Subject: Uncrewed litter carrier, two boats a year

Hello,

Our crewed vessel lifts floating litter out of harbour basins with a grapple, then loses half her day carrying it ashore. We want an uncrewed electric catamaran that docks stern to stern with her, takes the litter aboard and carries it to the quay. We would buy two a year.

A trip is 350 kg, with room for at least 0.7 m³ filled level. The whole load must come off in one lift; our quay crane takes 500 kg. The boat must make 5 knots laden, move sideways, and hold herself against the vessel's stern. Our chargers are 48 V. We want 6 kW of propulsion and 1.7 hours at full power.

Limits: 6.5 m long, the legal road width of 2.55 m, 420 kg empty, 2 m above the water when light, 0.9 m draught when laden. Expect salt water up to 25 °C, air up to 30 °C, waves of 0.5 m, and plenty of cord and film in the water. She will touch bottom (allow 2 kN sideways at her lowest point), bump quays with 1 kN and pull 5 kN on a mooring line. One person steps aboard to moor her. With any one space holed, she must float upright with her load. The radio and hand stops must still work with one contact stuck.

She carries two satellite antennas (5/8 inch, 11 threads) at least 1.7 m apart, a lidar with a free view all round, cameras, and computers that give off 100 W. We swap sensors often.

We aim at 90,000 euros a boat without sensors, tooling paid off over six boats. You have a boatyard's joinery, laminating, welding and machine shops, and the usual suppliers for castings, plastics, printing, sheet metal, profiles and coating.

Regards,
Harbour cleaning department

# The design

**What the harbour asks of the boat**

The governing cases are 350 kg in the load space, a 0.5 m oblique sea that twists the hulls against each other (I allow 2 kN m), and 2 kN on the lowest point. Docking by the stern means that both transoms must stay clear.

**Layout and drive**

1. **Load between the sterns.** A bin on the foredeck would press down the finest part of the hulls and lie farthest from the grapple. A basket above the beams would start at z = 1102 and raise the load by 0.3 m. So it hangs between the hulls: 0.73 m² of long section × 1.14 m mean width = 0.83 m³. Its floor stays just above the laden waterline, which limits the depth to 410 mm.

2. **A steerable pod under each hull.** Fixed propellers with rudders give little sideways push without extra bow thrusters. Steered outboards would hang where the other vessel docks. The pods stand 1140 mm ahead of the transoms and 1650 mm apart. Moving sideways, unequal fore-and-aft thrust cancels the yaw. With the hulls' side resistance centred about 1.6 m ahead of the pods, 0.9 of one pod's thrust remains as side push. Rim drives have no hub, so the middle is open to cord.

3. **Formed plastic hulls.** The skin is about 16 m². Welded 3 mm aluminium would weigh 130 kg, against 86 kg for 5 mm ASA. Laminating could match the weight, but costs skilled hours on each of eight half shells a year. Two forming tools serve all four half shells of a boat, so the price decides for ASA. ASA is soft, so nine plywood side frames stiffen each half.

4. **Five bulkheads in each hull.** They make six spaces, tight up to the deck. Formed wall thickness varies, so the frames that reach from shell to shell are cut 2 mm small and bedded in gap-filling adhesive; the seam can always close.

**Carrying the load and the twist**

5. **Two beams, 110 × 86 mm.** Racking passes 2 kN m / 2.1 m = 0.95 kN from hull to hull. That is 0.79 kN m at a seat, or 3.1 kN on one of two bolts 250 mm apart. The load, centred at the foot of the ramp, adds 0.71 kN m. Even summed, they give 54 MPa at a bolt hole, against about 170 proof. Each bolt ends in a stainless angle on a bulkhead, so the thin skin is spared most of the pull.

6. **Two 6061-T6 ribs under the basket.** The load on a 1.45 m floor within a 2.1 m span gives 0.59 kN m a rib, or 60 MPa in 10 × 80 mm less its joist slots. Four spring bolts hold the ribs to the beams. Drawn back, they free the basket for the crane.

**Turning the pods**

7. **Torque.** Water at 5 knots across the pod's 0.04 m² pushes with about 160 N. At half the duct's length that is 12 N m. The servo, 40:1 gearhead and 22:56 belt give 34 N m rated and 68 peak, at 90°/s. The leads run down the hollow shaft, so travel is ±160°; a stop at 163° takes the peak as 68 N m / 52 mm = 1.3 kN.

8. **Shaft and trunk.** Two water-lubricated acetal bushes stand about 410 mm apart. Grounding puts 2 kN × 341 mm on the 42 mm stainless shaft, 146 MPa against 205 proof. The 50 × 3 mm trunk sees 66 MPa at the keel. The seals lie above the laden waterline.

9. **Propellers.** Each pod gives 12 N m at 2400 rpm, which is 3 kW. Water-lubricated bearings inside carry radial load and thrust.

**Power, heat and stopping**

10. **One 5.4 kWh battery low in each hull.** Together 10.8 kWh / 1.7 h = 6.35 kW: 6 kW given out by the pods and 0.35 kW for the rest, with nothing left for motor losses or a reserve. A pod draws 63 A plus its losses, behind a 100 A fuse.

11. **Cooling.** A controller loses 120 W. An aluminium plug through the keel holds its plate at about 69 °C in 25 °C water, an estimate. The computers' 100 W pass to a 0.35 K/W sink behind their box, 35 K above the air.

12. **Two stop channels.** One switches the plus of all four contactor coils, the other the minus. Each has its own contact in the radio receiver and hand switches. The computers stay on. Each hull has two contactors in series: with a single one, welded main contacts would leave only the deck isolator to cut that pod's supply. The power plate is full, so the second stands on the sole ahead of the pumps, within reach of the forward deck ring. The start key works only when mirror contacts show that all four have opened, so a welded one bars the restart.

**Sensors above everything**

13. **A gantry of slotted profile on the front beam.** Units on the profile move without drilling; some smaller ones sit on a drilled square tube. The top bar sets the antennas 1920 mm apart, and an arch lifts the lidar's window 100 mm above them.

**Bought parts**

- Pods, servos, belts, seals, encoders, batteries, switchgear, pumps, computers, sensors, connectors, spring bolts, cleats, fenders, grating, adhesive and foam.

**Making, for two boats a year**

- Shells and basket: ASA, hot formed. They need draft and generous radii.
- Frames, plates and foam gaskets: laser-cut flat. Tenons locate sole, floor and shelf in the pieces that they meet.
- Blocks that follow the hull's curves: sintered PA12, without tools.
- Beams, posts and bars: stock sections, sawn, and drilled where they need it.
- Trunks, bushes and pillars: turned. Shafts: ground after welding.
- Electronics box: 316 sheet, bent and welded.

**Assembly and service**

1. Join sole, shelf, bulkheads and keel block; fit trunk, pod, steering gear, tray, pumps and second contactor in the open.
2. Fit side frames, skin fittings and bow foam to the half shells, and the deck and bow straps to the left one.
3. Lay the adhesive beds and close the shells round the inner frame.
4. Lower battery and wired power plate through the hatch, and run the leads through the bulkhead's split transit; fit deck rings, covers and rails.
5. Bolt on the beams, then the box and the gantry.
6. Run the deck cables to the keyed plugs on the sides of the box.
7. Test the stops and lay in the basket.

The servo, the power plate and then the battery lift out through the same hatch.

**Check against the brief**

- 350 kg: met afloat, 60 MPa in the ribs with the load spread, and 92 of 240 with all of it at mid-span. Craned with the load at the ramp's foot, an estimated 106 of 240 MPa; to be tested.
- 0.7 m³: met, 0.83 to the side rims; the ramp's lip lies 40 mm lower, which litter bridges but water would not.
- One lift under 500 kg: met, about 400 with the basket.
- 5 knots: to be tested. At an assumed 35% efficiency, 6 kW gives 800 N, 11% of the laden weight.
- Sideways motion, holding, and cord and film in the pods: to be tested.
- 48 V and 6 kW: met. 1.7 hours: missed, as the pods' motor losses and a reserve come on top of the full 10.8 kWh. Hatch and deck leave no room for a pack half as large again, so each hull needs a second, smaller one ahead of the first. At an assumed 85% motor efficiency and 80% usable charge, (6 / 0.85 + 0.35) kW × 1.7 h / 0.8 makes about 16 kWh in all, or 5 kWh more at about 7 kg each; both guesses must be tested first.
- Length: met, 5.50 m of 6.5. Width: met, 2.10 m of 2.55, and under 2.36 m with fenders.
- 420 kg: missed on estimates. The budget is 330, but the parts add up to an estimated 380 without leads and hoses. In both hulls 14 m of 25 mm² lead at 0.28 kg/m weigh 4 more, and some 80 m of thinner leads with 10 m of hose about another 4. With 35 kg of added batteries she comes to 423: over my budget, and 3 over the limit. At least that much, plus the weight of the new packs' seats, fuses and leads, must come off before the model below is released; which parts can be lightened is still to be worked out, and she must be weighed before the batteries are ordered.
- Height 1.72 m of 2 and draught 0.75 m of 0.9: estimates, to be tested afloat. The added 35 kg sink her by about 10 mm, on some 3.5 m² of waterplane. That is about all the clearance under the basket's floor, so the basket must sit higher or be made shallower, and the clearance be checked as well.
- Water and air temperatures: to be tested. In 30 °C air the computers' sink comes to about 65 °C, so they must be rated for that.
- Salt: not shown. Zinc anodes guard the pods, but the bare aluminium trunks, keel coolers and basket ribs, which dip when laden, have none; anodes or a coating for them must be settled before release.
- Waves, grounding, mooring, quay bumps and a person's step: to be tested; the pods' own strength needs a proof load.
- One space holed: an estimated 5° of heel at worst, with the water 60 mm under the top of the trunk bulkhead; to be worked out again with the added batteries, and to be tested.
- Stops with one contact stuck: met for the receiver, hand switches, relays and contactors.
- Antennas: met, 1.92 m against 1.7. Lidar view: met at the level of the horizon; abeam, the antennas mask it from about 7° downward, and the harbour must be asked whether it can work with that.
- Sensor swaps: met on the profile; a unit with another hole pattern on the square tube or a sensor plate needs drilling, so the tube must become slotted profile too, and the plates need slots.
- Price: not costed. Shared forming tools, flat laser-cut parts and stock sections serve it, but parts, labour and a sixth of the tooling must be added up against the 90,000 euros before release.

Weak spots still open: battery and steering bays flooded together would sink her. The brief speaks of one holed space, so I have yet to ask whether she must also survive a hit on the bulkhead between these two. The ribs dip about 70 mm when laden, and their drag must be worked into the estimate for 5 knots. Before the model below is released, each hull must get the second battery. Its size, its seat over the opening in the sole, its fuse and leads, and the boat's trim with it are still to be worked out. The model below has only one battery in each hull.

design.py (build123d, millimetres) builds the pieces and their assembly, and ends with product, the parts list, where each made piece names the folder of its shop programs. Its other words: bodies: what moves as one, the first standing still; joins: how the copies of a body hold; joints: a tree, each at 0 in the pose drawn; after: joints that move first; holds_by: the pair that keeps a setting, or hand, or load; loose: taken away before the rest moves; couples: gears, screws, belts and cables; cables: drawn only; order: each copy with the way it comes from, and how far; show: about six seconds of the product at work; slack: loose by nature, but captive; carries: the load of its use; yearly: how many are made in a year; spec: the ratings, loads, sizes and flows of such a product; drives: what moves each axis; tools: tool points with their payload; balances: it walks, flies, swims or balances. Part 1 of 6:

FILE: design.py
"""Uncrewed electric catamaran that carries litter ashore: two hulls on two beams, a steerable rim-drive pod under each
a lift-out basket between the sterns and a sensor gantry on the front beam. x runs from the transoms to the bows, +y is port."""
import functools
from bisect import bisect
from contextlib import contextmanager
from math import asin, atan2, cos, degrees, pi, radians, sin, tan

from build123d import *


# ---------------------------------------------------------------- hull sizes
HULL_L, HULL_Y = 5490, 825              # length without the stem guard; centre plane of each hull
HULL_WALL = 5
HULL_W, WIDEST_X, PLAN_R = 205, 1750, 38500   # half width, where it lies, radius of the side in plan
DECK_Z, DECK_RISE = 903, 3.2            # crown of the after deck, its line carried on to the transom, and its rise in degrees
RAIL_Z, RAIL_RISE, RAIL_LEAN = 741, 2.5, 24   # the widest line lies in one plane, which rises forward and leans outward
DRAFT = 1.5
# x, keel, crown, drop of the widest line, share of the width, deadrise, camber, knuckle under the deck edge, inset of the deck edge,
HULL_ROWS = [
    (0, 491, 864, 0, 1, 6, 3, 50, 62, 0.62, 0.74),
    (340, 468, 921, 0, 1, 6, 3, 80, 70, 0.60, 0.74),
    (400, 464, 930, 0, 1, 6, 3, 84, 70, 0.60, 0.74),
    (530, 457, 947, 0, 1, 6, 3, 36, 32, 0.59, 0.62),
    (730, 447, 953, 0, 1, 6, 3, 36, 32, 0.58, 0.62),
    (860, 441, 951, 0, 1, 6, 3, 44, 34, 0.58, 0.66),
    (1300, 424, 976, 0, 1, 7, 3, 46, 32, 0.56, 0.67),
    (2100, 415, 1020, 0, 1, 8, 3, 48, 32, 0.55, 0.70),
    (2550, 420, 1046, 0, 1, 9, 3, 52, 34, 0.54, 0.68),
    (2950, 430, 1076, 0, 1, 10, 3, 90, 78, 0.53, 0.50),
    (3300, 443, 1076, 0, 1, 12, 3, 84, 68, 0.52, 0.50),
    (3680, 461, 1076, 0, 1, 14, 3, 74, 52, 0.51, 0.50),
    (4200, 494, 1068, 0, 1, 18, 3, 70, 52, 0.50, 0.48),
    (4640, 526, 1059, 0, 1, 22, 3, 60, 48, 0.50, 0.46),
    (5035, 560, 1046, 50, 0.94, 25, 4, 50, 32, 0.50, 0.45),
    (5200, 576, 1032, 85, 0.90, 24, 5, 48, 28, 0.48, 0.45),
    (5275, 584, 1005, 110, 0.90, 22, 6, 52, 27, 0.46, 0.44),
    (5330, 589, 970, 135, 0.91, 20, 8, 62, 26, 0.44, 0.43),
    (5378, 593, 918, 165, 0.93, 18, 11, 72, 25, 0.43, 0.42),
    (5420, 597, 848, 200, 0.95, 16, 14, 74, 23, 0.42, 0.42),
    (5456, 600, 766, 236, 0.98, 14, 17, 66, 21, 0.42, 0.42),
    (5494, 603, 668, 272, 1, 12, 20, 32, 18, 0.42, 0.42),
]
LOFT_X = [0, 90, 175, 248, 305, 350, 388, 420, 450, 480, 512, 548, 590, 635, 680, 720, 755, 788, 820, 856, 900, 960, 1040, 1150, 1300,
          1500, 1750, 2000, 2220, 2400, 2540, 2650, 2750, 2850, 2950, 3070, 3210, 3360, 3510, 3660, 3820, 4000, 4200, 4400, 4590, 4750,
          4885, 4995, 5080, 5148, 5202, 5246, 5283, 5315, 5344, 5370, 5394, 5416, 5437, 5457, 5476, 5494]
GIRTH = [-0.02, 0.05, 0.14, 0.26, 0.4, 0.55, 0.7, 0.82, 0.92, 1, 1.05, 1.12, 1.22, 1.35, 1.5, 1.68, 1.86, 2, 2.14, 2.32, 2.5, 2.65, 2.78, 2.88, 2.95, 3.01]
EDGE_R, NOSE_R, ROOT_R = 26, 16, 32     # moulded radii of transom and troughs, nose and foot of the coamings
BOND = 0.08                             # glue line of straps, blocks and side frames, which are pressed home on one shell as it is
# Frames that reach from shell to shell are cut small all round, so that the seam shuts whatever the wall, and lie in a bed of gap-filling methacrylate:
GLUE_GAP = 2                            # 1.5 at the thickest wall, 3 at the thinnest. Its fillets on both faces are left out
COAMING_H, COAMING_TOP = 17, 40         # the coamings are moulded to the second height and trimmed to the first
HATCH_X, HATCH_L, HATCH_W, HATCH_R = 1300, 490, 300, 50   # opening under the white lid
PORT_X, PORT_D = 2450, 170              # round deck opening for the cables
STERN_HOLE_D = 50                       # under the stern ring
FORE_HATCH, FORE_HATCH_SIDE, FORE_HATCH_R = (250, 112), 110, 25   # opening under the foredeck cover, which narrows to its ends
OUTLET_AT, OUTLET, OUTLET_TAIL, OUTLET_SAG = (2340, 910), (22, 52, 12), 40, 0.1   # bilge outlets, one in each side: x and z; width, height and depth of its hood

# inner frame of a hull
# Five bulkheads part it into spaces that are tight up to the deck: leads and hoses pass in glands, and air through membranes.
# With 350 kg aboard and the battery bay holed, the worst of them, the boat heels 5 degrees and the water stands at z = 930 on the trunk bulkhead, 60 under its gasketed top.
PLY, SOLE_T, TENON_W, TENON_PLAY, SECTION_STEP = 9, 12, 50, 0.2, 7
AFT_BULKHEAD_X, RING_FRAME_X, TRUNK_BULKHEAD_X, FLOOR_X, BEAM_BULKHEAD_X, FORE_BULKHEAD_X, BOW_BULKHEAD_X = 607, 1040, 1228, 1800, 2751, 3780, 4700
# side frames, which stiffen the flat of each shell; G stands behind the bow fender. Their depths from foot to head, and how far they end from keel and crown
SIDE_FRAMES = {"A": 1520, "B": 1810, "C": 2080, "D": 2400, "E": 3030, "F": 3320, "G": 3614, "H": 4090, "I": 4395}
SIDE_FRAME_DEPTHS, SIDE_FRAME_ENDS = (18, 30, 37, 40, 40, 40, 37, 30, 18), (45, 55)
BREATHER_D, BREATHER_Y, BREATHER_Z = 12, 75, {AFT_BULKHEAD_X: 885, TRUNK_BULKHEAD_X: 955, BEAM_BULKHEAD_X: 970, FORE_BULKHEAD_X: 990}
GLAND_D, SWITCH_WAY, HOSE_WAY, HOSE_D, SWITCH_LEAD = 20, (-60, 875), (-60, 900), 12, 6   # y and z of the kill switch's lead in the aft bulkhead, and of the hose in the fore one
TRANSIT_AT, TRANSIT, TRANSIT_WINDOW, TRANSIT_SCREW, TRANSIT_EAR = (-20, 927), (124, 62, 17), (90, 44), (54, 20), 5   # sunk in the trunk bulkhead, clear of belt guard and battery as they are lifted
# y, z and diameter of what passes the transit
TRANSIT_WAYS = {"U": (0, 937, 9), "V": (13, 937, 9), "W": (-13, 937, 9), "stop": (-32, 937, SWITCH_LEAD), "hose": (-52, 937, HOSE_D),
                "plus": (-10, 914, 4), "minus": (-22, 914, 4), "CAN in": (-36, 914, 5), "CAN out": (-52, 914, 5)}
HOSE_FOOT, HOSE_FOOT_RISE, STEERING_FOOT = (24, 30, 26), 16, (-62, 458)   # over the keel; y and z of the one beside the keel block
COUPLING_D, COUPLING_Z, COUPLING_TAIL = 14, 900, 22   # in side frame F, under the foredeck opening
LAP_W, LAP_T, LAP_PLAY = 60, 3, 0.3     # straps that lap the seam of the two shells on the inside
STEM_LAP_W, STEM_KNEE_X = 26, 5330      # those in the bow are narrower, and end at a solid knee that laps stem and forefoot
STEM_BOND, STEM_SET_BACK = 0.18, 0.2    # the sheet gathers in the stem: the glue line is thicker there, and the upper strap stands back so that it opens where the deck falls
RIPPLE = 0.4                            # of the formed sheet under a beam's trough
LAP_SPLIT = (60, 700)                   # x at which the transom's strap ends, and a height between keel and deck
STERN_LAP, AFTERDECK_LAP, FOREDECK_LAP_X = (260, 545), (725, 1015), 2825
KING_PLANK_X, KING_PLANK_T, KING_PLANK_RIDGE = (1570, 2340), 15, 1.7
DECK_FRAME_X, DECK_FRAME_H, DECK_FRAME_LEG, DECK_FRAME_ARCH = (1810, 2080), 80, 130, (300, 40)   # depth in the middle and at the sides; width and radius of the arch
KEEL_BLOCK, KEEL_BLOCK_TOP, KEEL_BOSS = (90, 60), 468, (76, 505)   # width of its spine and of its cross arm; diameter and top of its boss
SEAL_GAP, SEAL_RIB, SEAL_RIB_PLAY, SEAL_FEED_D = 1, (4, 12), 0.3, 5   # adhesive is injected round trunk and cooler; three ribs at the top of each bore centre them
SOLE_Z, SOLE_TENON_Y, SOLE_WINDOW = 520, 75, (2110, 480, 180, 40)   # top of the sole; x, length, width, radius
SHELF_Z, SHELF_T, SHELF_X, SHELF_W, SHELF_TENON_Y = 780, 8, 1030, 330, 120
FRAME_WINDOW, FRAME_WINDOW_Z = (210, 170, 40), 650
LIMBER_D, LIMBER_Z = 24, 470
TRAY_X, TRAY_T, TRAY_R, TRAY_H, TRAY_PLAY = 1243, 3, 4, 45, 5   # the play keeps the battery's edges 1 clear of all three bends
TRAY_SCREWS, TRAY_SINK = [(x, y) for x in (1270, 1415, 1560, 1705) for y in (-95, 95)], 0.4   # the heads lie so far under the floor
BATTERY_X, BATTERY, BATTERY_SLIDE = 1492, (250, 250, 345), 226
BATTERY_FOOT, BATTERY_FOOT_T, BATTERY_SCREW, BATTERY_PIN = 22, 6, (-12, 80), (10, 14, 60, 28)   # pin: diameter, length, y, z
BATTERY_POSTS = {"plus": (22, 80, 10), "minus": (22, -45, 10), "CAN": (22, -90, 5)}   # x, y, lead
BATTERY_POST_H, FUSE_BAR, FUSE_STUD = 18, (13, 22, 3), (36, 26, 38)   # bar: overhang, width, thickness; studs: how far from the post, pitch, height
PANEL_X, PANEL, PANEL_T, PANEL_SCREW_Y = 1355, (250, 224), 6, 113   # under the hatch; its length lies across the hull, and its screws stand beside the controller
COOLER_X, COOLER_D, COOLER_PLAY, COOLER_HEAD_D, COOLER_PROUD, COOLER_BLOCK_D = 1304, 50, 0.3, 62, 10, 110
COOLER_PAD_T, COOLER_PAD_FITTED, COOLER_WELL_D = 1, 0.8, 64   # the pad lies in the tray's hole round the cooler's head
FOOT_T = 5
# place on the power plate (the steering driver's: on the shelf), half spacing of the two screws, terminals (x, y, height, lead)
SWITCHGEAR = {
    "Steering breaker": ((100, -61), (0, 28), {"in": (0, -10, 38, 4), "out": (0, 10, 38, 4)}),
    "Busbar block": ((-63, -61), (0, 40), {"in": (48, 26, 50, 10), "out": (-48, 26, 50, 10), "minus in": (-48, -26, 50, 10), "minus out": (48, -26, 50, 10),
                                        "aux plus": (-52, 7, 30, 4), "charge minus": (-52, -7, 30, 7), "aux minus": (52, -7, 30, 4), "steering minus": (52, 7, 30, 4)}),
    "Contactor": ((40, -61), (0, 41), {"in": (-18, 0, 85, 10), "out": (18, 0, 85, 10), "coil": (0, -22, 78, 5)}),
    "Motor controller": ((0, 51), (91, 0), {"plus": (70, -42, 65, 10), "minus": (-70, -42, 65, 10), "U": (-50, 12, 65, 5), "V": (-50, -12, 65, 5),
                                             "W": (-50, 36, 65, 5), "CAN in": (-70, 20, 58, 5), "CAN out": (70, 40, 58, 5), "aux": (70, 0, 58, 4)}),
    "Steering driver": ((1140, -122), (60, 0), {"plus": (14, 24, 36, 4), "minus": (14, 10, 36, 4), "CAN in": (14, -6, 36, 5), "CAN out": (14, -22, 36, 5), "servo": (-38, -4, 36, 8),
                                                 "encoder": (-16, -22, 36, 5)}),
}
CONTROLLER_H, PHASE_PLUG = 46, (14, 44)  # a plug passes the cable guide beside the other two leads
PUMP_X, PUMP_D, PUMP_SCREW_Y = 2490, 62, 45
SUCTION_X, SUCTION, SUCTION_SCREW_Y = 2400, (54, 90, 58), 55   # the steering bay's pump stands beside it, under the forward deck ring
SUCTION_PORTS = {"in": (-13, -30, 76, HOSE_D), "out": (13, -30, 76, HOSE_D), "leads": (0, 28, 66, 7)}
SECOND_CONTACTOR_X = 2600               # on the sole ahead of the pumps, in reach of the forward deck ring

# steering gear and pod
POD_X, POD_Z, POD_PAD_Z = 1140, 140, 290
DUCT_R, THROAT_R, DUCT_L, ROTOR_R, ROTOR_L, BLADES = 100, 65, 150, 77, 64, 7
POD_PAD_D, POD_PCD, POD_PILOT_D, POD_ORING = 98, 78, 44, (50, 3)
ANODE, ANODE_SEAT, ANODE_GRIP = (70, 28, 18), (23, 119), 6   # seat on the pod's neck: y to either side, height over the pod's axis
SHAFT_D, SHAFT_BORE, SHAFT_Z, SHAFT_TOP, SHAFT_PLAY, SHAFT_LEAD, SHAFT_LEAD_IN = 42, 33, 296, 872, 0.06, 2, 0.25
SHAFT_PIPE, SHAFT_FOOT = (42.4, 5), 22   # 1 1/4 inch pipe and its wall, which leaves 0.23 a side to grind; the foot stays as bought, for the flange's socket and its weld
FLANGE_T, FLANGE_HUB_D, FLANGE_H = 10, 58, 22
TRUNK_D, TRUNK_BORE, TRUNK_HOLE, TRUNK_Z, TRUNK_TOP = 50, 44, 50.25, 322.5, 730   # tube 50 x 3
LOWER_BUSH, LOWER_BUSH_FLANGE = (46, 40), (58, 10)     # outside diameter and length
UPPER_BUSH = (55, 37)
BUSH_BORE, BUSH_PRESS, BEAD_ROOM = 42.2, 0.09, (51, 6)   # pressing in closes the bore by as much; 0.17 of play is left for warmth and water
HEAD_D, HEAD_Z, HEAD_FLANGE, HEAD_PCD, HEAD_WEB = 70, 700, (98, 8), 84, 5
SEAL_W, THRUST_T = 7, 4                 # lip seals 42 x 55 x 7
SHIM, THRUST_SPIGOT = (55, 68, 1), 2    # a pack of 0.3 to 1.7 on the thrust washer's spigot, picked at fitting to leave 0.4 to 0.6 of end float
COLLAR_D, COLLAR_H, COLLAR_LOBE, READER_ROOM = 68, 15, (54, 16), 2   # lobe: reach and width
STOP_NOSE, STOP_BLOCK, STOP_SCREWS = (50, 14), (57, 82, 50, 20), ((-69, -15), (-69, 15))   # nose: radius, width; block: from, to, width, height
SET_SCREW_ANGLES, DOG_D = (-45, 45), 5.5
BELT_PITCH, BELT_TEETH, BELT_W, BELT_SPAN = 8, 68, 20, 107.13
BELT_LAND, BELT_BACK, BELT_TOOTH = 0.69, 1.55, ((0.96, 3.17), (1.77, 2.61), (2.37, 1.56), (2.9, 0))   # HTD 8M
BIG_TEETH, SMALL_TEETH, PULLEY_HUB_H, PULLEY_FACE, BIG_HUB_D, SMALL_HUB_D = 56, 22, 13, 24, 66, 38
SERVO_D, SERVO_L, SERVO_PILOT_D, SERVO_PCD, SERVO_SHAFT, SERVO_KEY = 60, 200, 40, 52, (14, 45), 5
SERVO_GLAND, SERVO_NOTCH = (38, 14, 675), (24, 49)   # its lead is potted in an elbow: radius, width, top; width and reach of the notch for it in the shelf
SERVO_PLATE, SERVO_PLATE_SET, SERVO_PLATE_R, SERVO_WINDOW_D, SERVO_SLOT = (70, 140, 8), 5, 8, 74, 8
PILLAR_D, PILLAR_H, PILLAR_X, PILLAR_Y = 16, 37, (-8, 26), 60   # the lock screws stand outside belt and guard
GUIDE_BORE, GUIDE_L, GUIDE_FLANGE = 24, 14, (39, 5)
GUARD_RADII, GUARD_WALL, GUARD_HOLE, GUARD_SKIRT = (38, 76), 2.5, 33, 44   # belt guard
GUARD_LEG_D, GUARD_LEGS, GUARD_FOOT = 16, ((60, 58), (-40, 73)), 6       # x, and y to either side; the first pair is screwed down
STEERING_RANGE = 160

# beams and deck fittings
BEAM_W, BEAM_H, BEAM_R, BEAM_L = 110, 86, 35, 2050
BEAM_WALL, BEAM_CHANNEL, BEAM_CROWN = 3, 12, 9   # the bolts pass between two webs, and the crown between them takes M6 threads
BEAMS = ((634, 972), (2733, 1059))      # x and z of the rear and the front beam
BEAM_BOLT_Y = 125                       # two M10 bolts at each seat, to either side of the hull's centre plane
SADDLE_T, SADDLE_L, SADDLE_H = 3, 340, 18
BEAM_BACKING, BEAM_BACKING_L, BEAM_BACKING_SCREWS = (40, 80, 8), 40, (32, 66)   # angle: legs and wall; its length; its screws, down from its top
CLEAT_BACKING, CLEAT_PAD, CLEAT_GRIP = (100, 50, 8), (130, 180, 24), 16
LID, LID_R, LID_T, LID_EDGE_R = (540, 390), 60, 8, 5
LID_SCREWS = [(x, y) for x in (-201, -67, 67, 201) for y in (-174, 174)] + [(x, y) for x in (-257, 257) for y in (-65, 65)]
HATCH_BAR = (-73, 26)                   # place and width of the bar over the trunk bulkhead, on which the lid parts the two bays
LID_SCREWS += [(HATCH_BAR[0] - 5, y) for y in (-58, 58)]
FRAME_T, GASKET_T, GASKET_FITTED = 8, 4, 2.7   # closed-cell foam, squeezed by a third
RING_D, RING_BORE, RING_H, RING_PCD, RING_SCREWS, SCUPPER_W = 226, 166, 12, 204, 6, 14
DISC_D, DISC_T, DISC_GASKET_BORE = 186, 5, 150
STERN_RING_X, STERN_RISE, PLINTH_H = 230, 9.5, 12
# on the socket plate, whose x points inboard: the plugs stand along that side, and leave a hand's room round the isolator
DECK_PLUGS = {"aux": ("Deck connector", (26, 52)), "CAN": ("Deck CAN connector", (56, 20)), "stop": ("Deck stop connector", (56, -20)), "charge": ("Charge connector", (26, -52))}
ISOLATOR_AT, VENT_AT = (-34, 0), (18, 0)
ISOLATOR, ISOLATOR_FLANGE, ISOLATOR_PCD, ISOLATOR_STUD = (52, 60), (74, 5), 63, (32, 78)   # studs: their circle, and how far under the flange they end
DECK_SOCKET, BOX_SOCKET = (20, 26, 85, 20), (16, 19, 52, 14)   # thread, plug's diameter and length, tail
SOCKET_FLANGE, SOCKET_CORD, SOCKET_GROOVE = (6, 4), 1.5, (1.9, 1.15)   # flats over the thread, thickness; the O-ring under it, and its groove
COVER_X, COVER_L, COVER_W, COVER_R, COVER_T, COVER_CORNER = 3312, 640, 222, 279, 4, 30
COVER_SEAL, COVER_SEAL_W, COVER_SEAL_T, COVER_SEAL_FITTED = (508, 180), 28, 6, 3.65   # a band along the screws
COVER_HOLE, COVER_SCREWS = 5, [(x, y) for x in (-240, -80, 80, 240) for y in (-76, 76)]   # y along the arc
RIVET_NUT, RIVET_NUT_HEAD = (6, 20), (9, 0.8)
CLEAT_X, CLEAT_Y, CLEAT_L, CLEAT_H, CLEAT_SCREW = 3713, 872, 150, 40, 25
RAIL_L, RAIL_H, RAIL_T, STRIP_H, STRIP_T = 4605, 40, 16, 22, 5
STRIP_COUNT, STRIP_GAP, STRIP_SCREW_PITCH = 6, 2, 330   # the hull grows more with warmth than the strip, which therefore has open butts
GUARD_X, GUARD_W, GUARD_T = 5035, 38, 11
BRIDLE_EYES, BRIDLE_KNOT = ((3816, 902), (5104, 948), (5400, 664)), (4487, 865)
EYE_BASE, EYE_STUD, EYE_HOLE, EYE_HOLE_Z = (30, 3), (15, 19), 8.5, 11
EYE_SHANK, EYE_WASHER, EYE_SAG = (10, 22, 18), (10.5, 30, 2.5), (0.18, 0.18, 0.4)   # thread, length, threaded length; how far each washer bridges the hollow skin
GRATING_X, GRATING_Z, GRATING_T, MESH, MESH_BAR, MESH_COUNT = 1965, 60, 25, 38, 7, (18, 9)
BEARER, FOOT_W, FOOT_Y = (30, 3), 40, (128, 184)
FENDER_D, FENDER_EYE, FENDER_LEAN, FENDERS = 290, 205, 14, ((3620, 725), (560, 630))   # x and z at which each lies against the port hull

# gantry
PROFILE, SLOT_W, SLOT_LIP, SLOT_DEPTH, SLOT_ROOM, PROFILE_CORE = 40, 8.2, 4.5, 12.2, 20, 6.8   # slot 8, for M8 slot nuts
POST_X, POST_Y, POST_Z, TOP_Z, TOP_L = 2815, 490, 885, 2060, 1890
PLATE_T = 5
FOOT_BAR, FOOT_BAR_L, FOOT_BAR_SET = (60, 20, 2), 1060, 10
GEAR_BAR, GEAR_BAR_Z, GEAR_BAR_ENDS = (30, 3), 1510, (-760, 690)
GUSSET_W, GUSSET_H, GUSSET_BAR = 320, 190, 34
GUSSET_SCREWS = ((-125, 0), (125, 0), (0, -145))
ARCH, ARCH_TOP_Z, ARCH_TOP_Y, ARCH_FOOT_Z, ARCH_R, ARCH_OVER = (20, 40, 2), 2243, 100, 1885, 80, 22
CLAMP_T, CLAMP_LUG, CLAMP_SCREW_Z, CLAMP_GAP, CLAMP_FOOT_Z, CLAMP_POST_Z, CLAMP_CAP_L = 15, 70, 57, 3, 930, (1100, 960), 72
CLAMP_WASHER = (8.4, 21, 4)
CLAMP_PADS, CLAMP_RELIEF = (25, 60), 1  # the clamps bear on the beam's corners between these angles, and stand clear of its flats
SADDLE_PLATE, SADDLE_DROP, SHEET_T, SHEET_R = (80, 120), 125, 3, 4
LIDAR_X, LIDAR_SCREW_Y, INS_Z, INS_SCREW_Y = 2785, 28, 2172, 32
ANTENNA_X, ANTENNA_Y, ANTENNA_SCREW_Y, ANTENNA_LOBE = 2858, 960, (880, 925), 19
STUD_D, STUD_H, STUD_THREAD, STUD_RELIEF = 22, 27, (15.875, 2.309, 18), (1.6, 4)    # 5/8 inch, 11 threads
SENSOR_PLATE_X, SENSOR_PLATE_Y, SENSOR_PLATE_SCREW_Y = (2785, 2945), (-75, 150), (-55, 130)
WIND_X, WIND_SCREW_Y = 2892, 22
BULLET_Y, BULLET_SCREW_X = 85, (2855, 2925)
HOOD_Y, HOOD, HOOD_WALL, HOOD_DROP, HOOD_SET, HOOD_TOWER, HOOD_TAB_T = -218, (85, 200, 70), 3, 70, -8, (36, 70), 13
HOOD_SCREW_Y, STEREO_SCREW, STEREO_LENS, STEREO = 20, (16, 70), (60, 24), (32, 175, 40)
WLAN_Z, WLAN_SCREW_Z = 1650, 100
WHITE_ROD_Y, BLACK_ROD_Y, RADIO_Y, CAMERA_Y, GEAR_SCREW_Y = -732, 545, 625, (-570, -340), 20

# electronics box
BOX_X, BOX_W, BOX_H, BOX_D, BOX_T, BOX_R = 2695, 480, 388, 142, 1.5, 1.5
BOX_FRAME_T, BOX_FRAME_W, DOOR_T, DOOR_R = 3, 20, 2, 4
DOOR_GASKET_T, DOOR_STOP = 6, (5.3, 8, 4)   # a spacer on each screw stops the door at a third's squeeze
BLIND_NUTS = {5: (6.4, 7.8, 9), 6: (8.7, 11, 11)}   # hole, and diameter and length of the closed body
DOOR_SCREWS = [(u, v) for u in (-230, -115, 0, 115, 230) for v in (-184, 184)] + [(u, v) for u in (-230, 230) for v in (-61, 61)]
BOX_BOLT_Y, STRAP_Y, STRAP_W, STRAP_SCREW_X = 170, 220, 26, 2800
BACKPLATE, BACKPLATE_T = (420, 320), 3
BACKPLATE_SCREWS = [(u, v) for u in (-130, 0, 130) for v in (-152, 152)] + [(-130, 5), (130, 5)]
SINK, SINK_FIN, SINK_FINS, SINK_PAD_T = (300, 320, 8), (2, 24), 25, 0.5   # behind the box
PLUG_ROWS, PLUG_PITCH, PLUG_COUNT, PLUG_HOLE = (2730, 2782), 56, 7, 16.3   # M16 x 1.5
SIDE_PLUG_X, SIDE_SOCKETS = 2815, {"aux": ("Box connector", 1290), "CAN": ("CAN connector", 1340), "stop": ("Stop connector", 1390)}
# size, places on the back plate, number of sockets
DEVICES = {
    "Router": ((190, 70, 45), [(105, 55)], 12),
    "Graphics computer": ((108, 100, 62), [(-54, 40)], 4),
    "Satellite receiver": ((86, 70, 35), [(-160, 55)], 4),
    "Mini PC": ((126, 120, 55), [(133, -70)], 3),
    "Board computer": ((90, 58, 28), [(15, -50), (15, -115)], 5),
    "Converter": ((150, 54, 40), [(-115, -116)], 9),
}
DEVICE_SCREW_IN, SOCKET_PITCH, SOCKET_H = 12, 15, 8
BOARD, BOARD_T, BOARD_AT, BOARD_STANDOFF = (160, 70), 1.6, (-120, -50), 8
BOARD_HOLES = [(u, v) for u in (-75, 0, 75) for v in (-30, 30)]
BOARD_TERMINALS = {"supply": (-60, -27), "radio": (-28, -27), "monitor": (40, -27), "starboard stop": (-38, 27), "port stop": (38, 27)}

# basket
BASKET_AT, BASKET_RISE, BASKET_LIFT = (40, 0, 1140), 2, 750
BASKET_L, BASKET_W, BASKET_RIM, BASKET_WALL = 2470, 1368, 24, 6
BASKET_DEPTH, BASKET_DRAFT = 410, 3     # the floor stays above the laden waterline; 0.83 m3 to the rim, 1.5 m3 heaped 0.2 m
FLARE_W, FLARE_H = 100, 105
RAMP_LIP, RAMP_L, RAMP_H, SLOPE_END = 40, 660, 108, 980
BASKET_R, BASKET_CORNER_R, BASKET_RIM_R = 80, 40, 24   # generous for forming
DRAIN_D, DRAINS = 20, [(x, y) for x in range(1030, 2291, 210) for y in (-440, 0, 440)]
NET_MESH, NET_CORD = 75, 2              # the net that lines the well; every second cord is drawn

# cradle under the basket
RIB_Y, RIB_T, RIB_H, RIB_TAIL, RIB_TOP, RIB_LAP, RIB_NOSE = 320, 10, 80, (120, 26), 30, 22, 35
NOTCH_PLAY, NOTCH_FLANK = 4, 20         # fore and aft, and the lead-in in degrees, where a rib lies on a beam
BRACKET, BRACKET_L, BRACKET_HOLE_AT, BRACKET_SCREW = (50, 6), 70, 32, 23
BASKET_SCREW_HOLE = 10                  # under large washers: the basket grows more with warmth than its ribs, and slides on the brackets
LIFT_EYE_X, FLOOR_BRACKET_X, WALL_BRACKET_DEPTH = 470, (1120, 2280), 130
JOIST_X, JOIST, JOIST_TENON = (1290, 1560, 1830, 2100), (8, 40), 16   # across the floor, from rib to rib
JOIST_PLAY = 0.6                        # across a mortise: the plate's thickness runs 0.35 either way, and the adhesive fills the rest
SHACKLE_AT, SHACKLE_D, SHACKLE_EAR = (2512, -30), 20, 52   # in the head of each rib, ahead of the rim
CHOCK, CHOCK_LEAD, CHOCK_PLAY, CHOCK_SCREWS, CHOCK_EAR, CHOCK_FOOT = (45, 34, 20), 8, 2.5, (21, 37), 12, 8
PIN_Z, PIN_PLAY, PIN_SLOT, PIN_MOUTH = 19.5, 1, (16, 12), 13   # over the beam; the slot in the rib lets the hulls grow with warmth
LATCH_Y = {"rear": 564, "front": 378}   # where each spring bolt's barrel begins: the rear levers lie outside the basket's rim, over the decks

# bought units, to their data sheets
ENCODER_D = 81.49  # ring diameter over its magnetic rim
ENCODER_BORE = SHAFT_D  # bore, H7
ENCODER_WIDE = 10  # width of the magnetic rim
ENCODER_HUB = 56  # hub diameter
ENCODER_TALL = 18  # ring height with its hub
ENCODER_SET = 4  # set screws, two at 90 degrees
ENCODER_VERNIER = 63  # poles on a second track, by which the reader knows its place in the turn; 0 if incremental
ENCODER_GAP = 0.8  # air gap as drawn; 4 mm poles are read at 0.1 to 1.5, and the shaft's play moves the ring by 0.2
ENCODER_RL = 35  # reader length, along the rim
ENCODER_RH = 25  # reader depth, away from the ring
ENCODER_RT = 10  # reader thickness, along the shaft
ENCODER_RS = 28  # between the reader's two M3 screws
ENCODER_RX = 17  # from the reader's sensing face to its screws
ENCODER_CABLE = 4.5  # cable diameter
SLOT_NUT_THREAD = 8  # thread diameter
SLOT_NUT_L = 22  # length along the groove
SLOT_NUT_W = 13.5  # width under the lips
SLOT_NUT_B = 6.4  # thickness under the lips
SLOT_NUT_EDGE = 4  # height of the upright sides, above the bevels
SLOT_NUT_NECK = 7.8  # width of the rib that stands in the opening
SLOT_NUT_RIB = 1.2  # height of that rib
SLOT_NUT_END = 8  # from the thread's axis to the near end
SLOT_NUT_BALL = 3.5  # diameter of the sprung ball
SLOT_NUT_OUT = 1.3  # the ball stands out, pressed in by the groove's floor
LATCH_D, LATCH_THROW = 10, 30  # spring bolt: diameter and throw
LATCH_BARREL = (75, 24, 30)  # length, width and height
LATCH_FOOT, LATCH_SCREWS = 106, (83, 99)  # length with the foot, and the holes in that
LATCH_LEVER = (35, 8, 45, {"rear": 100, "front": 50})  # place in the barrel when shot, diameter, reach to the side and length from there

LOW, HIGH = (Align.CENTER, Align.CENTER, Align.MIN), (Align.CENTER, Align.CENTER, Align.MAX)
UP, DOWN, FORE, AFT, PORT, STARBOARD = (Vector(*v) for v in ((0, 0, 1), (0, 0, -1), (1, 0, 0), (-1, 0, 0), (0, 1, 0), (0, -1, 0)))
DECK = Pos(0, 0, DECK_Z) * Rot(0, -DECK_RISE, 0)
BASKET = Pos(*BASKET_AT) * Rot(0, -BASKET_RISE, 0)
PITCH = {3: 0.5, 4: 0.7, 5: 0.8, 6: 1, 8: 1.25, 10: 1.5, 12: 1.75, 16: 1.5, 20: 1.5, 22: 1.5}
CLEAR = {3: 3.4, 4: 4.5, 5: 5.5, 6: 6.6, 8: 9, 10: 11, 12: 13.5}
CAP_HEAD = {3: 5.5, 4: 7, 5: 8.5, 6: 10, 8: 13, 10: 16}
BUTTON_HEAD = {3: 5.7, 4: 7.6, 5: 9.5, 6: 10.5, 8: 14}
HEX_KEY = {3: 2.5, 4: 3, 5: 4, 6: 5, 8: 6, 10: 8}
NUT = {8: (13, 6.8, 9.2), 10: (16, 8.4, 11.4), 12: (18, 10.8, 14)}   # across flats, height of the hexagon, height in all
CLINCH_HOLE, STANDOFF_D = 8.7, 4.2
WASHER_6, LARGE_WASHER_8 = (6.4, 12, 1.6), (8.4, 24, 2)   # ISO 7089 and ISO 7093


# ---------------------------------------------------------------- hull lines
def faired(x):
    """The row at x, on curves that pass through HULL_ROWS and never overshoot them."""
    k = min(max(bisect([r[0] for r in HULL_ROWS], x) - 1, 0), len(HULL_ROWS) - 2)

    def rate(i):
        i = min(max(i, 0), len(HULL_ROWS) - 2)
        a, b = HULL_ROWS[i], HULL_ROWS[i + 1]
        return [(v - u) / (b[0] - a[0]) for u, v in zip(a, b)]

    def slope(i):
        return [2 * p * q / (p + q) if p * q > 0 else 0 for p, q in zip(rate(i - 1), rate(i))]

    a, b = HULL_ROWS[k], HULL_ROWS[k + 1]
    h = b[0] - a[0]
    t = (x - a[0]) / h
    return [(1 + 2 * t) * (1 - t) ** 2 * u + t * (1 - t) ** 2 * h * p + t * t * (3 - 2 * t) * v + t * t * (t - 1) * h * q
            for u, v, p, q in zip(a, b, slope(k), slope(k + 1))]


def widest(x):
    """The widest line of the hull, which the side rail follows."""
    y = HULL_W - (x - WIDEST_X) ** 2 / (2 * PLAN_R)
    return Vector(x, y, RAIL_Z + x * tan(radians(RAIL_RISE)) + (y - HULL_W) * tan(radians(RAIL_LEAN)))


def skin(x, s):
    """A point of the port side: s is 0 at the keel, 1 at the widest line, 2 on the shoulder and 3 at the crown; three conics."""
    _, keel, crown, drop, share, deadrise, camber, knuckle, inset, bilge, shoulder = faired(x)
    w, mid = widest(x).Y * share, widest(x).Z - drop
    edge = Vector(x, w - inset, crown - (w - inset) * tan(radians(camber)))
    bend = Vector(x, w, edge.Z - knuckle)
    corners = [Vector(x, 0, keel), Vector(x, w, keel + w * tan(radians(deadrise))), Vector(x, w, mid), bend, (bend + edge) / 2, edge, Vector(x, 0, crown)]
    k = min(max(int(s), 0), 2)
    t, full = s - k, shoulder if k else bilge
    weights = ((1 - t) ** 2, 2 * t * (1 - t) * full / (1 - full), t * t)
    return sum((p * u for p, u in zip(corners[2 * k:], weights)), Vector()) / sum(weights)


def outward(x, s):
    return (skin(x, s + 0.001) - skin(x, s - 0.001)).cross(skin(x + 0.5, s) - skin(x - 0.5, s)).normalized()


def on_skin(x, y=None, z=None, depth=0):
    """Point and outward normal of the deck at y, or of the side at height z, that deep under the skin."""
    low, high = (1, 3) if z is None else (0, 3)
    for _ in range(30):
        s = (low + high) / 2
        p = skin(x, s) - outward(x, s) * depth
        low, high = (s, high) if (p.Y > y if z is None else p.Z < z) else (low, s)
    return p, outward(x, s)


@functools.cache
def faired_body(depth):
    """The port half of the faired hull, that deep under the skin; it runs a little past the centre plane."""
    middle = [skin(WIDEST_X * 2, s) for s in GIRTH]
    run = [sum((b - a).length ** 0.75 for a, b in zip(middle, middle[1:k + 1])) for k in range(len(GIRTH))]

    def square(x, y, z):
        """Both end sections are flat, and the transom has draft."""
        return Vector(x - depth if x else depth + y * tan(radians(2 * DRAFT)), y, z)

    sections = []
    for x in LOFT_X:
        end = x in (0, LOFT_X[-1])
        stations = [x if not end else x - depth * (1 - outward(x, s).X) if x else depth for s in GIRTH]
        points = [skin(station, s) - outward(station, s) * depth for station, s in zip(stations, GIRTH)]
        points += [Vector(p.X, -30, p.Z) for p in (points[-1], points[0])]
        if end:
            points = [square(x, p.Y, p.Z) for p in points]
        sections.append(Wire([Edge.make_spline(points[:-2], parameters=run), *Wire.make_polygon([*points[-3:], points[0]], close=False).edges()]))
    return Solid.make_loft(sections)


# ---------------------------------------------------------------- features that many pieces share
def facing(point, way, across=None):
    """A place whose z points along way."""
    return Location(Plane(Vector(point), x_dir=across and Vector(across), z_dir=Vector(way)))


def at(place, *point):
    return (place * Pos(*point)).position


def toward(place, way=UP):
    return at(place, *way) - place.position


def ring_of(diameter, count, start=45):
    return [(diameter / 2 * cos(radians(start + 360 * k / count)), diameter / 2 * sin(radians(start + 360 * k / count))) for k in range(count)]


def hole(point, way, d, depth, **more):
    """A hole that is drilled in a jig; more: tap (True for a blind thread of that depth, "through"), countersink, ream."""
    return {"at": Vector(point), "along": Vector(way).normalized(), "d": d, "depth": depth, **more}


def tapped(points, z, d, depth, tap="through"):
    return [hole((x, y, z), DOWN, d, depth, tap=tap) for x, y in points]


def drill(holes):
    for h in holes:
        with Locations(facing(h["at"], h["along"])):
            Cylinder(h["d"] / 2, h["depth"], align=LOW, mode=Mode.SUBTRACT)
            if h.get("tap") is True:
                Cylinder((h["d"] - PITCH[h["d"]]) / 2, h["depth"] + 3 * PITCH[h["d"]], align=LOW, mode=Mode.SUBTRACT)
            if mouth := h.get("countersink"):
                Cone(mouth / 2, h["d"] / 2, (mouth - h["d"]) / 2, align=LOW, mode=Mode.SUBTRACT)


def circles(points, d):
    with Locations(*points):
        Circle(d / 2, mode=Mode.SUBTRACT)


def half_section(points):
    """Radius and height of a round piece, ready to revolve about z."""
    with BuildSketch(Plane.XZ) as section:
        Polygon(*points, align=None)
    return section.sketch


def arcs(points):
    for k in range(0, len(points) - 2, 2):
        a, middle, b = map(Vector, points[k:k + 3])
        if (middle - a).cross(b - a).length < 0.01 * (b - a).length:
            Line(a, b)
        else:
            ThreePointArc(a, middle, b)


def flange(start, outward, width, height, t, r):
    """A bend and its leg, folded up from a sheet on z = 0 to t; start is the middle of the edge at which the bend begins."""
    outward = Vector(outward)
    with BuildPart() as folded:
        with BuildSketch(Plane(Vector(start), x_dir=outward, z_dir=outward.cross(UP))):
            with Locations((0, t + r)):
                Circle(r + t)
                Circle(r, mode=Mode.SUBTRACT)
            Rectangle(r + t, r + t, align=Align.MIN, mode=Mode.INTERSECT)
            with Locations((r, t + r)):
                Rectangle(t, height - t - r, align=Align.MIN)
        extrude(amount=width / 2, both=True)
    return folded.part


def box_tube(w, h, wall, plane):
    with BuildSketch(plane) as section:
        Rectangle(w, h)
        Rectangle(w - 2 * wall, h - 2 * wall, mode=Mode.SUBTRACT)
    return section.sketch


# ---------------------------------------------------------------- standard parts
# Screws are A4. Those without a lock nut go in with thread locker, and whatever passes a deck with sealant; neither is drawn
def shank(d, length):
    return [(0, -length), (d / 2 - 0.5, -length), (d / 2, 0.5 - length)]


def key_socket(across, top, depth):
    with BuildSketch(Plane.XY.offset(top)) as socket:
        RegularPolygon(across / 2, 6, major_radius=False)
    extrude(socket.sketch, amount=-depth, mode=Mode.SUBTRACT)


def make_cap_screw(d, length):
    r = CAP_HEAD[d] / 2
    with BuildPart() as screw:
        revolve(half_section([*shank(d, length), (d / 2, 0), (r, 0), (r, 0.9 * d), (r - 0.1 * d, d), (0, d)]), Axis.Z)
        key_socket(HEX_KEY[d], d, 0.55 * d)
    return screw.part


def make_button_screw(d, length):
    r, h = BUTTON_HEAD[d] / 2, 0.55 * d
    with BuildPart() as screw:
        revolve(half_section([*shank(d, length), (d / 2, 0), (r, 0), (r, 0.15 * h), (0.82 * r, 0.58 * h), (0.47 * r, h), (0, h)]), Axis.Z)
        key_socket(0.62 * d, h, 0.35 * d)
    return screw.part


def make_countersunk_screw(d, length):
    with BuildPart() as screw:
        revolve(half_section([*shank(d, length), (d / 2, -0.62 * d), (1.12 * d, 0), (0, 0)]), Axis.Z)
        key_socket(0.66 * d, 0, 0.4 * d)
    return screw.part


def cross_recess(d, top):
    with Locations((0, 0, top)):
        Box(d, 0.2 * d, 0.3 * d, align=HIGH, mode=Mode.SUBTRACT)
        Box(0.2 * d, d, 0.3 * d, align=HIGH, mode=Mode.SUBTRACT)


def make_wood_screw(d, length):
    with BuildPart() as screw:
        revolve(half_section([(0, -length), (0.15, -length), (d / 2, 1.2 * d - length), (d / 2, -d / 2), (d, 0), (0, 0)]), Axis.Z)
        cross_recess(d, 0)
    return screw.part


def make_tapping_screw(d, length):
    with BuildPart() as screw:
        revolve(half_section([(0, -length), (0.1 * d, -length), (d / 2, 0.8 * d - length), (d / 2, 0), (0.95 * d, 0), (0.95 * d, 0.48 * d), (0.62 * d, 0.83 * d), (0, 0.83 * d)]), Axis.Z)
        cross_recess(d, 0.83 * d)
    return screw.part


def make_set_screw(d, length):
    with BuildPart() as screw:
        revolve(half_section([*shank(d, length), (d / 2, 0), (0, 0)]), Axis.Z)
        key_socket(d / 2, 0, 0.6 * d)
    return screw.part


def make_dog_point_screw():
    with BuildPart() as screw:
        revolve(half_section([(0, -16), (DOG_D / 2, -16), (DOG_D / 2, -12), (4, -12), (4, 0), (0, 0)]), Axis.Z)
        key_socket(4, 0, 5)
    return screw.part


def make_lock_nut(d):
    across, hexagon, height = NUT[d]
    with BuildPart() as nut:
        with BuildSketch():
            RegularPolygon(across / 2, 6, major_radius=False)
        extrude(amount=hexagon)
        Cylinder(0.46 * across, height, align=LOW)
        Hole(d / 2)
    return nut.part


def washer(bore, outside, t):
    with BuildPart() as disc:
        Cylinder(outside / 2, t, align=LOW)
        Hole(bore / 2)
    return disc.part


def make_large_washer():
    return washer(13, 37, 3)


def make_eye_washer():
    return washer(*EYE_WASHER)


def make_clamp_washer():
    return washer(*CLAMP_WASHER)


def make_hood_washer():
    return washer(*LARGE_WASHER_8)


def make_bulkhead_washer():
    return washer(*LARGE_WASHER_8)


def make_servo_washer():
    return washer(*WASHER_6)


def make_grating_clip():
    return washer(CLEAR[6], 46, 2)


def make_clinch_nut():
    with BuildPart() as nut:
        Cylinder(5.5, 4, align=LOW)
        Cylinder(CLINCH_HOLE / 2, 0.9, align=HIGH)
        Hole(3)
    return nut.part


def make_insert(d, length):
    with BuildPart() as insert:
        Cylinder((d + 1) / 2, length, align=HIGH)
        Hole(d / 2)
    return insert.part


def blind_nut(d):
    """Pressing flows the sheet into an undercut of its shank, which is left out."""
    shank_d, body_d, length = BLIND_NUTS[d]
    with BuildPart() as nut:
        Cylinder(body_d / 2, length, align=LOW)
        Cylinder(shank_d / 2, 0.9, align=HIGH)
        drill([hole((0, 0, -0.9), UP, d, length - 1.1)])
    return nut.part


def make_blind_clinch_nut():
    return blind_nut(6)


def make_door_nut():
    return blind_nut(5)


def make_door_stop():
    return washer(*DOOR_STOP)


def make_shim():
    return washer(*SHIM)


def make_cooler_pad():
    with BuildPart() as pad:
        Cylinder((COOLER_WELL_D - 0.4) / 2, COOLER_PAD_T, align=LOW)
    return pad.part


def make_rivet_nut():
    """The bulge that setting raises under the deck is left out."""
    (d, length), (head, t) = RIVET_NUT, RIVET_NUT_HEAD
    with BuildPart() as nut:
        revolve(half_section([(0, -length), (d / 2 - 0.5, -length), (d / 2, 0.5 - length), (d / 2, 0), (head / 2, 0), (head / 2, t), (2, t), (2, 4 - length), (0, 4 - length)]), Axis.Z)
    return nut.part


def make_basket_washer():
    return washer(6.4, 18, 1.6)


def make_sealing_washer():
    return washer(8.4, 16, 2)


def make_nylon_washer():
    return washer(5.3, 10, 1)


def make_vent():
    with BuildPart() as vent:
        revolve(half_section([(0, -10), (10, -10), (10, 0), (11, 0), (11, 12), (9, 14), (0, 14)]), Axis.Z)
        with BuildSketch():
            RegularPolygon(12, 6, major_radius=False)
        extrude(amount=5)
    return vent.part


def make_box_breather():
    """In the box's floor, under a cap: it lets air both ways and water out, by cross holes at the level of the floor."""
    with BuildPart() as plug:
        revolve(half_section([(0, -8), (8, -8), (8, 0), (9, 0), (9, 12), (7, 14), (0, 14)]), Axis.Z)
        with BuildSketch():
            RegularPolygon(11, 6, major_radius=False)
        extrude(amount=5)
        drill([hole((0, 0, -8), UP, 7, 18), *[hole((-10, 0, z), FORE, 3, 20) for z in (-BOX_T - 1.5, 8)]])
    return plug.part


def make_bulkhead_vent():
    with BuildPart() as vent:
        revolve(half_section([(0, -PLY), (BREATHER_D / 2 - 0.1, -PLY), (BREATHER_D / 2 - 0.1, 0), (9, 0), (9, 5), (7, 7), (0, 7)]), Axis.Z)
    return vent.part


def gland(bore):
    r = GLAND_D / 2 - 0.1
    with BuildPart() as body:
        revolve(half_section([(0, -PLY - 3), (r, -PLY - 3), (r, 0), (11, 0), (11, 14), (8, 20), (0, 20)]), Axis.Z)
        with BuildSketch():
            RegularPolygon(12, 6, major_radius=False)
        extrude(amount=5)
        Hole(bore / 2)
    return body.part


def make_lead_gland():
    return gland(SWITCH_LEAD)


def make_hose_gland():
    return gland(HOSE_D)


def make_hose_foot():
    """A slotted suction foot; its back is x = 0."""
    deep, wide, high = HOSE_FOOT
    with BuildPart() as foot:
        Box(deep, wide, high, align=(Align.MIN, Align.CENTER, Align.MIN))
        with Locations((deep / 2, 0, 0)):
            Cylinder(HOSE_D / 2 - 1, high + 16, align=LOW)
            Box(deep - 4, wide - 4, high - 4, align=LOW, mode=Mode.SUBTRACT)
            with GridLocations(1, 6, 1, 4):
                Box(deep, 3, 6, align=(Align.MIN, Align.CENTER, Align.MIN), mode=Mode.SUBTRACT)
            Hole(HOSE_D / 2 - 2.5)
    return foot.part


def make_hose_coupling():
    """It is shut until a hand pump's hose is plugged in."""
    r, tail = COUPLING_D / 2 - 0.1, HOSE_D / 2 - 1
    with BuildPart() as coupling:
        revolve(half_section([(0, -PLY - COUPLING_TAIL), (tail, -PLY - COUPLING_TAIL), (tail, -PLY - 3), (r, -PLY - 3), (r, 0), (10, 0), (10, 20), (6, 20), (6, 8), (0, 8)]), Axis.Z)
    return coupling.part


TRANSIT_SCREWS = [(su * TRANSIT_SCREW[0], sv * TRANSIT_SCREW[1]) for su in (-1, 1) for sv in (-1, 1)]


def make_cable_transit():
    """A split frame with a slit rubber insert for each lead, so that leads go in and out with their plugs on; its flange lies aft of z = 0, on its gasket."""
    width, height, depth = TRANSIT
    with BuildPart() as transit:
        with BuildSketch():
            RectangleRounded(width, height, 6)
        extrude(amount=-TRANSIT_EAR)
        with BuildSketch():
            RectangleRounded(TRANSIT_WINDOW[0] - 1, TRANSIT_WINDOW[1] - 1, 5)
        extrude(amount=depth - TRANSIT_EAR)
        drill([hole((y - TRANSIT_AT[0], z - TRANSIT_AT[1], -TRANSIT_EAR), UP, d, depth) for y, z, d in TRANSIT_WAYS.values()])
        drill([hole((*p, -TRANSIT_EAR), UP, CLEAR[4], TRANSIT_EAR, countersink=8) for p in TRANSIT_SCREWS])
    return transit.part


def make_board_standoff():
    return washer(3, STANDOFF_D, BOARD_STANDOFF)


def eye_bolt(d, length):
    """Eye and collar as in DIN 580, on a long shank."""
    collar, inside, bar = 2.5 * d, 2.5 * d, d
    with BuildPart() as bolt:
        revolve(half_section([*shank(d, length), (d / 2, 0), (collar / 2, 0), (collar / 2, 0.45 * d), (0.6 * d, 0.9 * d), (0, 0.9 * d)]), Axis.Z)
        with Locations(Location((0, 0, inside / 2 + bar + 1), (90, -90, 0))):
            Torus((inside + bar) / 2, bar / 2)
    return bolt.part

def make_beam_eye_bolt():
    return eye_bolt(10, 110)


def make_basket_eye_bolt():
    return eye_bolt(12, 30)


def make_slot_nut():
    low = SLOT_NUT_W / 2 - (SLOT_NUT_B - SLOT_NUT_EDGE)  # half the width of the underside, between 45 degree bevels
    with BuildPart() as nut:
        with BuildSketch(Plane.YZ.offset(-SLOT_NUT_END)):
            with BuildLine():
                Polyline((-SLOT_NUT_W / 2, 0), (-SLOT_NUT_W / 2, -SLOT_NUT_EDGE), (-low, -SLOT_NUT_B), (low, -SLOT_NUT_B), (SLOT_NUT_W / 2, -SLOT_NUT_EDGE), (SLOT_NUT_W / 2, 0),
                         (SLOT_NUT_NECK / 2, 0), (SLOT_NUT_NECK / 2, SLOT_NUT_RIB), (-SLOT_NUT_NECK / 2, SLOT_NUT_RIB), (-SLOT_NUT_NECK / 2, 0), close=True)
            make_face()
        extrude(amount=SLOT_NUT_L)
        with Locations((SLOT_NUT_L - SLOT_NUT_END - SLOT_NUT_BALL / 2 - 0.6, 0, SLOT_NUT_BALL / 2 - SLOT_NUT_B - SLOT_NUT_OUT)):
            Sphere(SLOT_NUT_BALL / 2)  # the sprung ball, which presses on the groove's floor
        Cylinder(SLOT_NUT_THREAD / 2, 4 * SLOT_NUT_B, mode=Mode.SUBTRACT)
    return nut.part


def connector(thread, body_d, length, tail):
    """A panel socket with its keyed plug screwed on; the panel's face is z = 0, and the flange is grooved for an O-ring."""
    r, (over, t), (wide, deep) = body_d / 2, SOCKET_FLANGE, SOCKET_GROOVE
    with BuildPart() as pair:
        with BuildSketch():
            RegularPolygon((thread + over) / 2, 6, major_radius=False)
        extrude(amount=t)
        Cylinder(thread / 2 + wide, deep, align=LOW, mode=Mode.SUBTRACT)
        revolve(half_section([(0, -tail), (thread / 2, -tail), (thread / 2, t), (r - 2, t), (r - 2, 8), (r, 8), (r, 0.36 * length), (r - 2, 0.38 * length),
                              (r - 2, 0.72 * length), (r / 2, length), (0, length)]), Axis.Z)
    return pair.part


def make_deck_connector():
    return connector(*DECK_SOCKET)


def make_box_connector():
    return connector(*BOX_SOCKET)


def make_o_ring(bore, cord):
    with BuildPart() as ring:
        Torus((bore + cord) / 2, cord / 2)
    return ring.part


def make_latch_barrel():
    """It stands on the beam, and its x runs outboard. The spring that shoots the bolt, and the rest that holds it drawn when its lever is tipped up, lie inside."""
    (length, width, height), (lever_at, lever_d, _, _) = LATCH_BARREL, LATCH_LEVER
    with BuildPart() as barrel:
        Box(length, width, height, align=(Align.MIN, Align.CENTER, Align.MIN))
        fillet(barrel.edges().filter_by(Axis.X).group_by(Axis.Z)[-1], 8)
        slab((0, LATCH_FOOT), (0, CHOCK_FOOT), width)
        with BuildSketch(Plane.XZ):
            with Locations((lever_at + LATCH_THROW / 2, PIN_Z)):
                SlotCenterToCenter(LATCH_THROW, lever_d + 0.1)
        extrude(amount=width, both=True, mode=Mode.SUBTRACT)
        drill([hole((0, 0, PIN_Z), FORE, LATCH_D + 0.1, length - 2), *[hole((u, 0, 0), UP, CLEAR[6], CHOCK_FOOT) for u in LATCH_SCREWS]])
    return barrel.part


def latch_bolt(end):
    """Drawn shot, through both chocks; drawn back, its tip still lies in the outer one."""
    (lever_at, lever_d, reach, length), r = LATCH_LEVER, LATCH_D / 2
    tip = RIB_Y - RIB_T / 2 - CHOCK_PLAY - CHOCK_EAR - 3 - LATCH_Y[end]
    with BuildPart() as bolt:
        with BuildSketch():
            Polygon((tip, 0), (lever_at + 6, 0), (lever_at + 6, r), (tip + 4, r), (tip, r - 2), align=None)
        revolve(axis=Axis.X)
        with BuildLine() as lever:
            FilletPolyline((lever_at, 0), (lever_at, reach), (lever_at + length[end], reach), radius=12)
        with BuildSketch(Plane.XZ):
            with Locations((lever_at, 0)):
                Circle(lever_d / 2)
        sweep(path=lever.line)
    return bolt.part


def make_rear_latch_bolt():
    return latch_bolt("rear")


def make_front_latch_bolt():
    return latch_bolt("front")


def make_breather_nut():
    """Its slots let water reach the breather's cross holes."""
    with BuildPart() as nut:
        add(make_connector_nut())
        Box(2 * GLAND_D, 3, 2, align=LOW, mode=Mode.SUBTRACT)
    return nut.part


def make_connector_nut():
    with BuildPart() as nut:
        with BuildSketch():
            RegularPolygon(9.5, 6, major_radius=False)
            Circle(8, mode=Mode.SUBTRACT)
        extrude(amount=4)
    return nut.part


def beam_groove(grown, reach=260, start=40):
    """The trough across the deck in which a beam lies, about the beam's axis; it opens with draft toward the hull's side."""
    more = grown - start * tan(radians(DRAFT))
    with BuildPart() as groove:
        with BuildSketch(Plane((0, -start, BEAM_H), x_dir=FORE, z_dir=PORT)):
            RectangleRounded(BEAM_W + 2 * more, 3 * BEAM_H + 2 * more, BEAM_R + more)
        extrude(amount=start + reach, taper=-DRAFT)
    return groove.part


def hatch_outline(grown):
    """The big hatch in plan: its ends are swept back toward the sides for draft."""
    l, w = HATCH_L / 2 + grown, HATCH_W / 2 + grown
    back = w * tan(radians(2 * DRAFT))
    with BuildSketch() as outline:
        Polygon((-l, 0), (back - l, -w), (l - back, -w), (l, 0), (l - back, w), (back - l, w), align=None)
        fillet([v for v in outline.vertices() if abs(v.Y) > 1], HATCH_R + grown)
    return outline.sketch


@functools.cache
def hull_plug(depth):
    """The port half with transom, beam troughs and coamings, that deep under the skin: at depth 0 it is the shape of the mould."""
    with BuildPart() as plug:
        add(faired_body(depth))
        split(bisect_by=Plane.XZ, keep=Keep.BOTTOM)
        split(bisect_by=Plane((HULL_L - depth, 0, 0), z_dir=(1, tan(radians(4 * DRAFT)), 0)), keep=Keep.BOTTOM)
        with Locations(*[(x, 0, z) for x, z in BEAMS]):
            add(beam_groove(SADDLE_T + depth), mode=Mode.SUBTRACT)
        with BuildSketch(Plane(DECK).offset(-45)):
            with Locations((HATCH_X, 0)):
                add(hatch_outline(-depth))
            with Locations((PORT_X, 0)):
                Circle(PORT_D / 2 - depth)
            split(bisect_by=Plane.XZ, keep=Keep.BOTTOM)
        extrude(amount=45 + COAMING_TOP - depth)
        for x, reach, radius in ((0, 30, EDGE_R - depth), *[(x, BEAM_W, EDGE_R - depth) for x, _ in BEAMS], (HATCH_X, HATCH_L / 2 + 20, ROOT_R + depth),
                                 (PORT_X, PORT_D / 2 + 20, ROOT_R + depth), (HULL_L, 20, NOSE_R - depth)):
            side = max(plug.faces().filter_by(GeomType.BSPLINE), key=lambda f: f.area)
            fillet([e for e in side.edges() if abs((e @ 0.5).X - x) < reach and (e @ 0.5).Y > 1], radius)
    return plug.part


# ---------------------------------------------------------------- hull shells and inner frame
STERN = Pos(skin(STERN_RING_X, 3)) * Rot(0, -STERN_RISE, 0)
COVER = Pos(COVER_X, 0, skin(COVER_X, 3).Z + COVER_SEAL_FITTED - COVER_R)   # on the axis of the cover's curve
CLEAT_RUN = skin(CLEAT_X + CLEAT_SCREW, 3) - skin(CLEAT_X - CLEAT_SCREW, 3)
FORE_CLEAT = facing(skin(CLEAT_X, 3), CLEAT_RUN.cross(PORT), CLEAT_RUN)


def on_cover(x, along_arc, radius):
    """A place on the foredeck cover, in its own frame."""
    return Rot(-degrees(along_arc / COVER_R), 0, 0) * Pos(x, 0, radius)


def skin_place(x, z, across):
    """On the port side: z points out of the hull, and x as nearly along across as it can."""
    point, normal = on_skin(x, z=z, depth=-BOND / 4)
    return facing(point, normal, across - normal * normal.dot(across))


EYE_SEATS, OUTLET_SEAT = [skin_place(x, z, FORE) for x, z in BRIDLE_EYES], skin_place(*OUTLET_AT, FORE)
FORE_HATCH_AT = Pos(skin(COVER_X, 3) + UP * 5)
FORE_HATCH_PATH = [(s * x, y) for s in (-1, 1) for x, y in ((FORE_HATCH_SIDE / 2, FORE_HATCH[1] / 2 - FORE_HATCH_R), (FORE_HATCH[0] / 2 - FORE_HATCH_R, 0))[::s]]   # one radius inside its edge
SHELL_HOLES = [hole(skin(POD_X, 0) + DOWN * 10, UP, TRUNK_HOLE, 45), hole(skin(COOLER_X, 0) + DOWN * 10, UP, COOLER_D, 45),
               hole(at(STERN, 0, 0, 5), toward(STERN, DOWN), STERN_HOLE_D, 30),
               *[hole((x, BEAM_BOLT_Y, z - BEAM_H / 2), DOWN, CLEAR[10], 20) for x, z in BEAMS],
               *[hole(at(FORE_CLEAT, dx, 0, 2), toward(FORE_CLEAT, DOWN), CLEAR[6], 12) for dx in (-CLEAT_SCREW, CLEAT_SCREW)],
               *[hole(p.position, toward(p, DOWN), RIVET_NUT[0], 20) for p in (COVER * on_cover(x, y, COVER_R + 5) for x, y in COVER_SCREWS if y > 0)],
               hole(at(OUTLET_SEAT, 0, 0, 2), toward(OUTLET_SEAT, DOWN), 16.5, 12)]
INNER_SHELL_HOLES = [hole(at(seat, 0, 0, 2), toward(seat, DOWN), EYE_SHANK[0] + 0.2, 12) for seat in EYE_SEATS]


@functools.cache
def bare_shell():
    with BuildPart() as shell:
        add(hull_plug(0))
        add(hull_plug(HULL_WALL), mode=Mode.SUBTRACT)
        split(bisect_by=Plane(DECK).offset(COAMING_H), keep=Keep.BOTTOM)
        split(bisect_by=Plane.XZ.offset(-BOND), keep=Keep.BOTTOM)
        with BuildSketch(Plane(FORE_HATCH_AT)):
            Polygon(*FORE_HATCH_PATH[::-1], align=None)
            offset(amount=FORE_HATCH_R)
        extrude(amount=-30, mode=Mode.SUBTRACT)
        drill(SHELL_HOLES)
    return shell.part


@functools.cache
def half_shell(inner):
    """A left half. The one on a hull's inner side is drilled for the bridle."""
    with BuildPart() as shell:
        add(bare_shell())
        drill(INNER_SHELL_HOLES if inner else [])
    return shell.part


def make_left_shell():
    return half_shell(False)


def make_right_shell():
    return mirror(half_shell(False), Plane.XZ)


def make_left_inner_shell():
    return half_shell(True)


def make_right_inner_shell():
    return mirror(half_shell(True), Plane.XZ)


BED, STEM_BED = HULL_WALL + BOND, HULL_WALL + STEM_BOND   # how deep under the skin straps and blocks begin
KEEL_LAP, BOW_LAP = (LAP_SPLIT[0] + 2 * BOND, BOW_BULKHEAD_X - BOND), (FORE_BULKHEAD_X + PLY + BOND, BOW_BULKHEAD_X - BOND)
TRANSOM_LAP, FOREDECK_LAP = (0, LAP_SPLIT[0]), (FOREDECK_LAP_X, COVER_X - FORE_HATCH[0] / 2)
STEM_LAP = (BOW_BULKHEAD_X + PLY + BOND, STEM_KNEE_X - BOND)
UNDER_DECK, OVER_KEEL = (LAP_SPLIT[1], TOP_Z), (0, LAP_SPLIT[1])
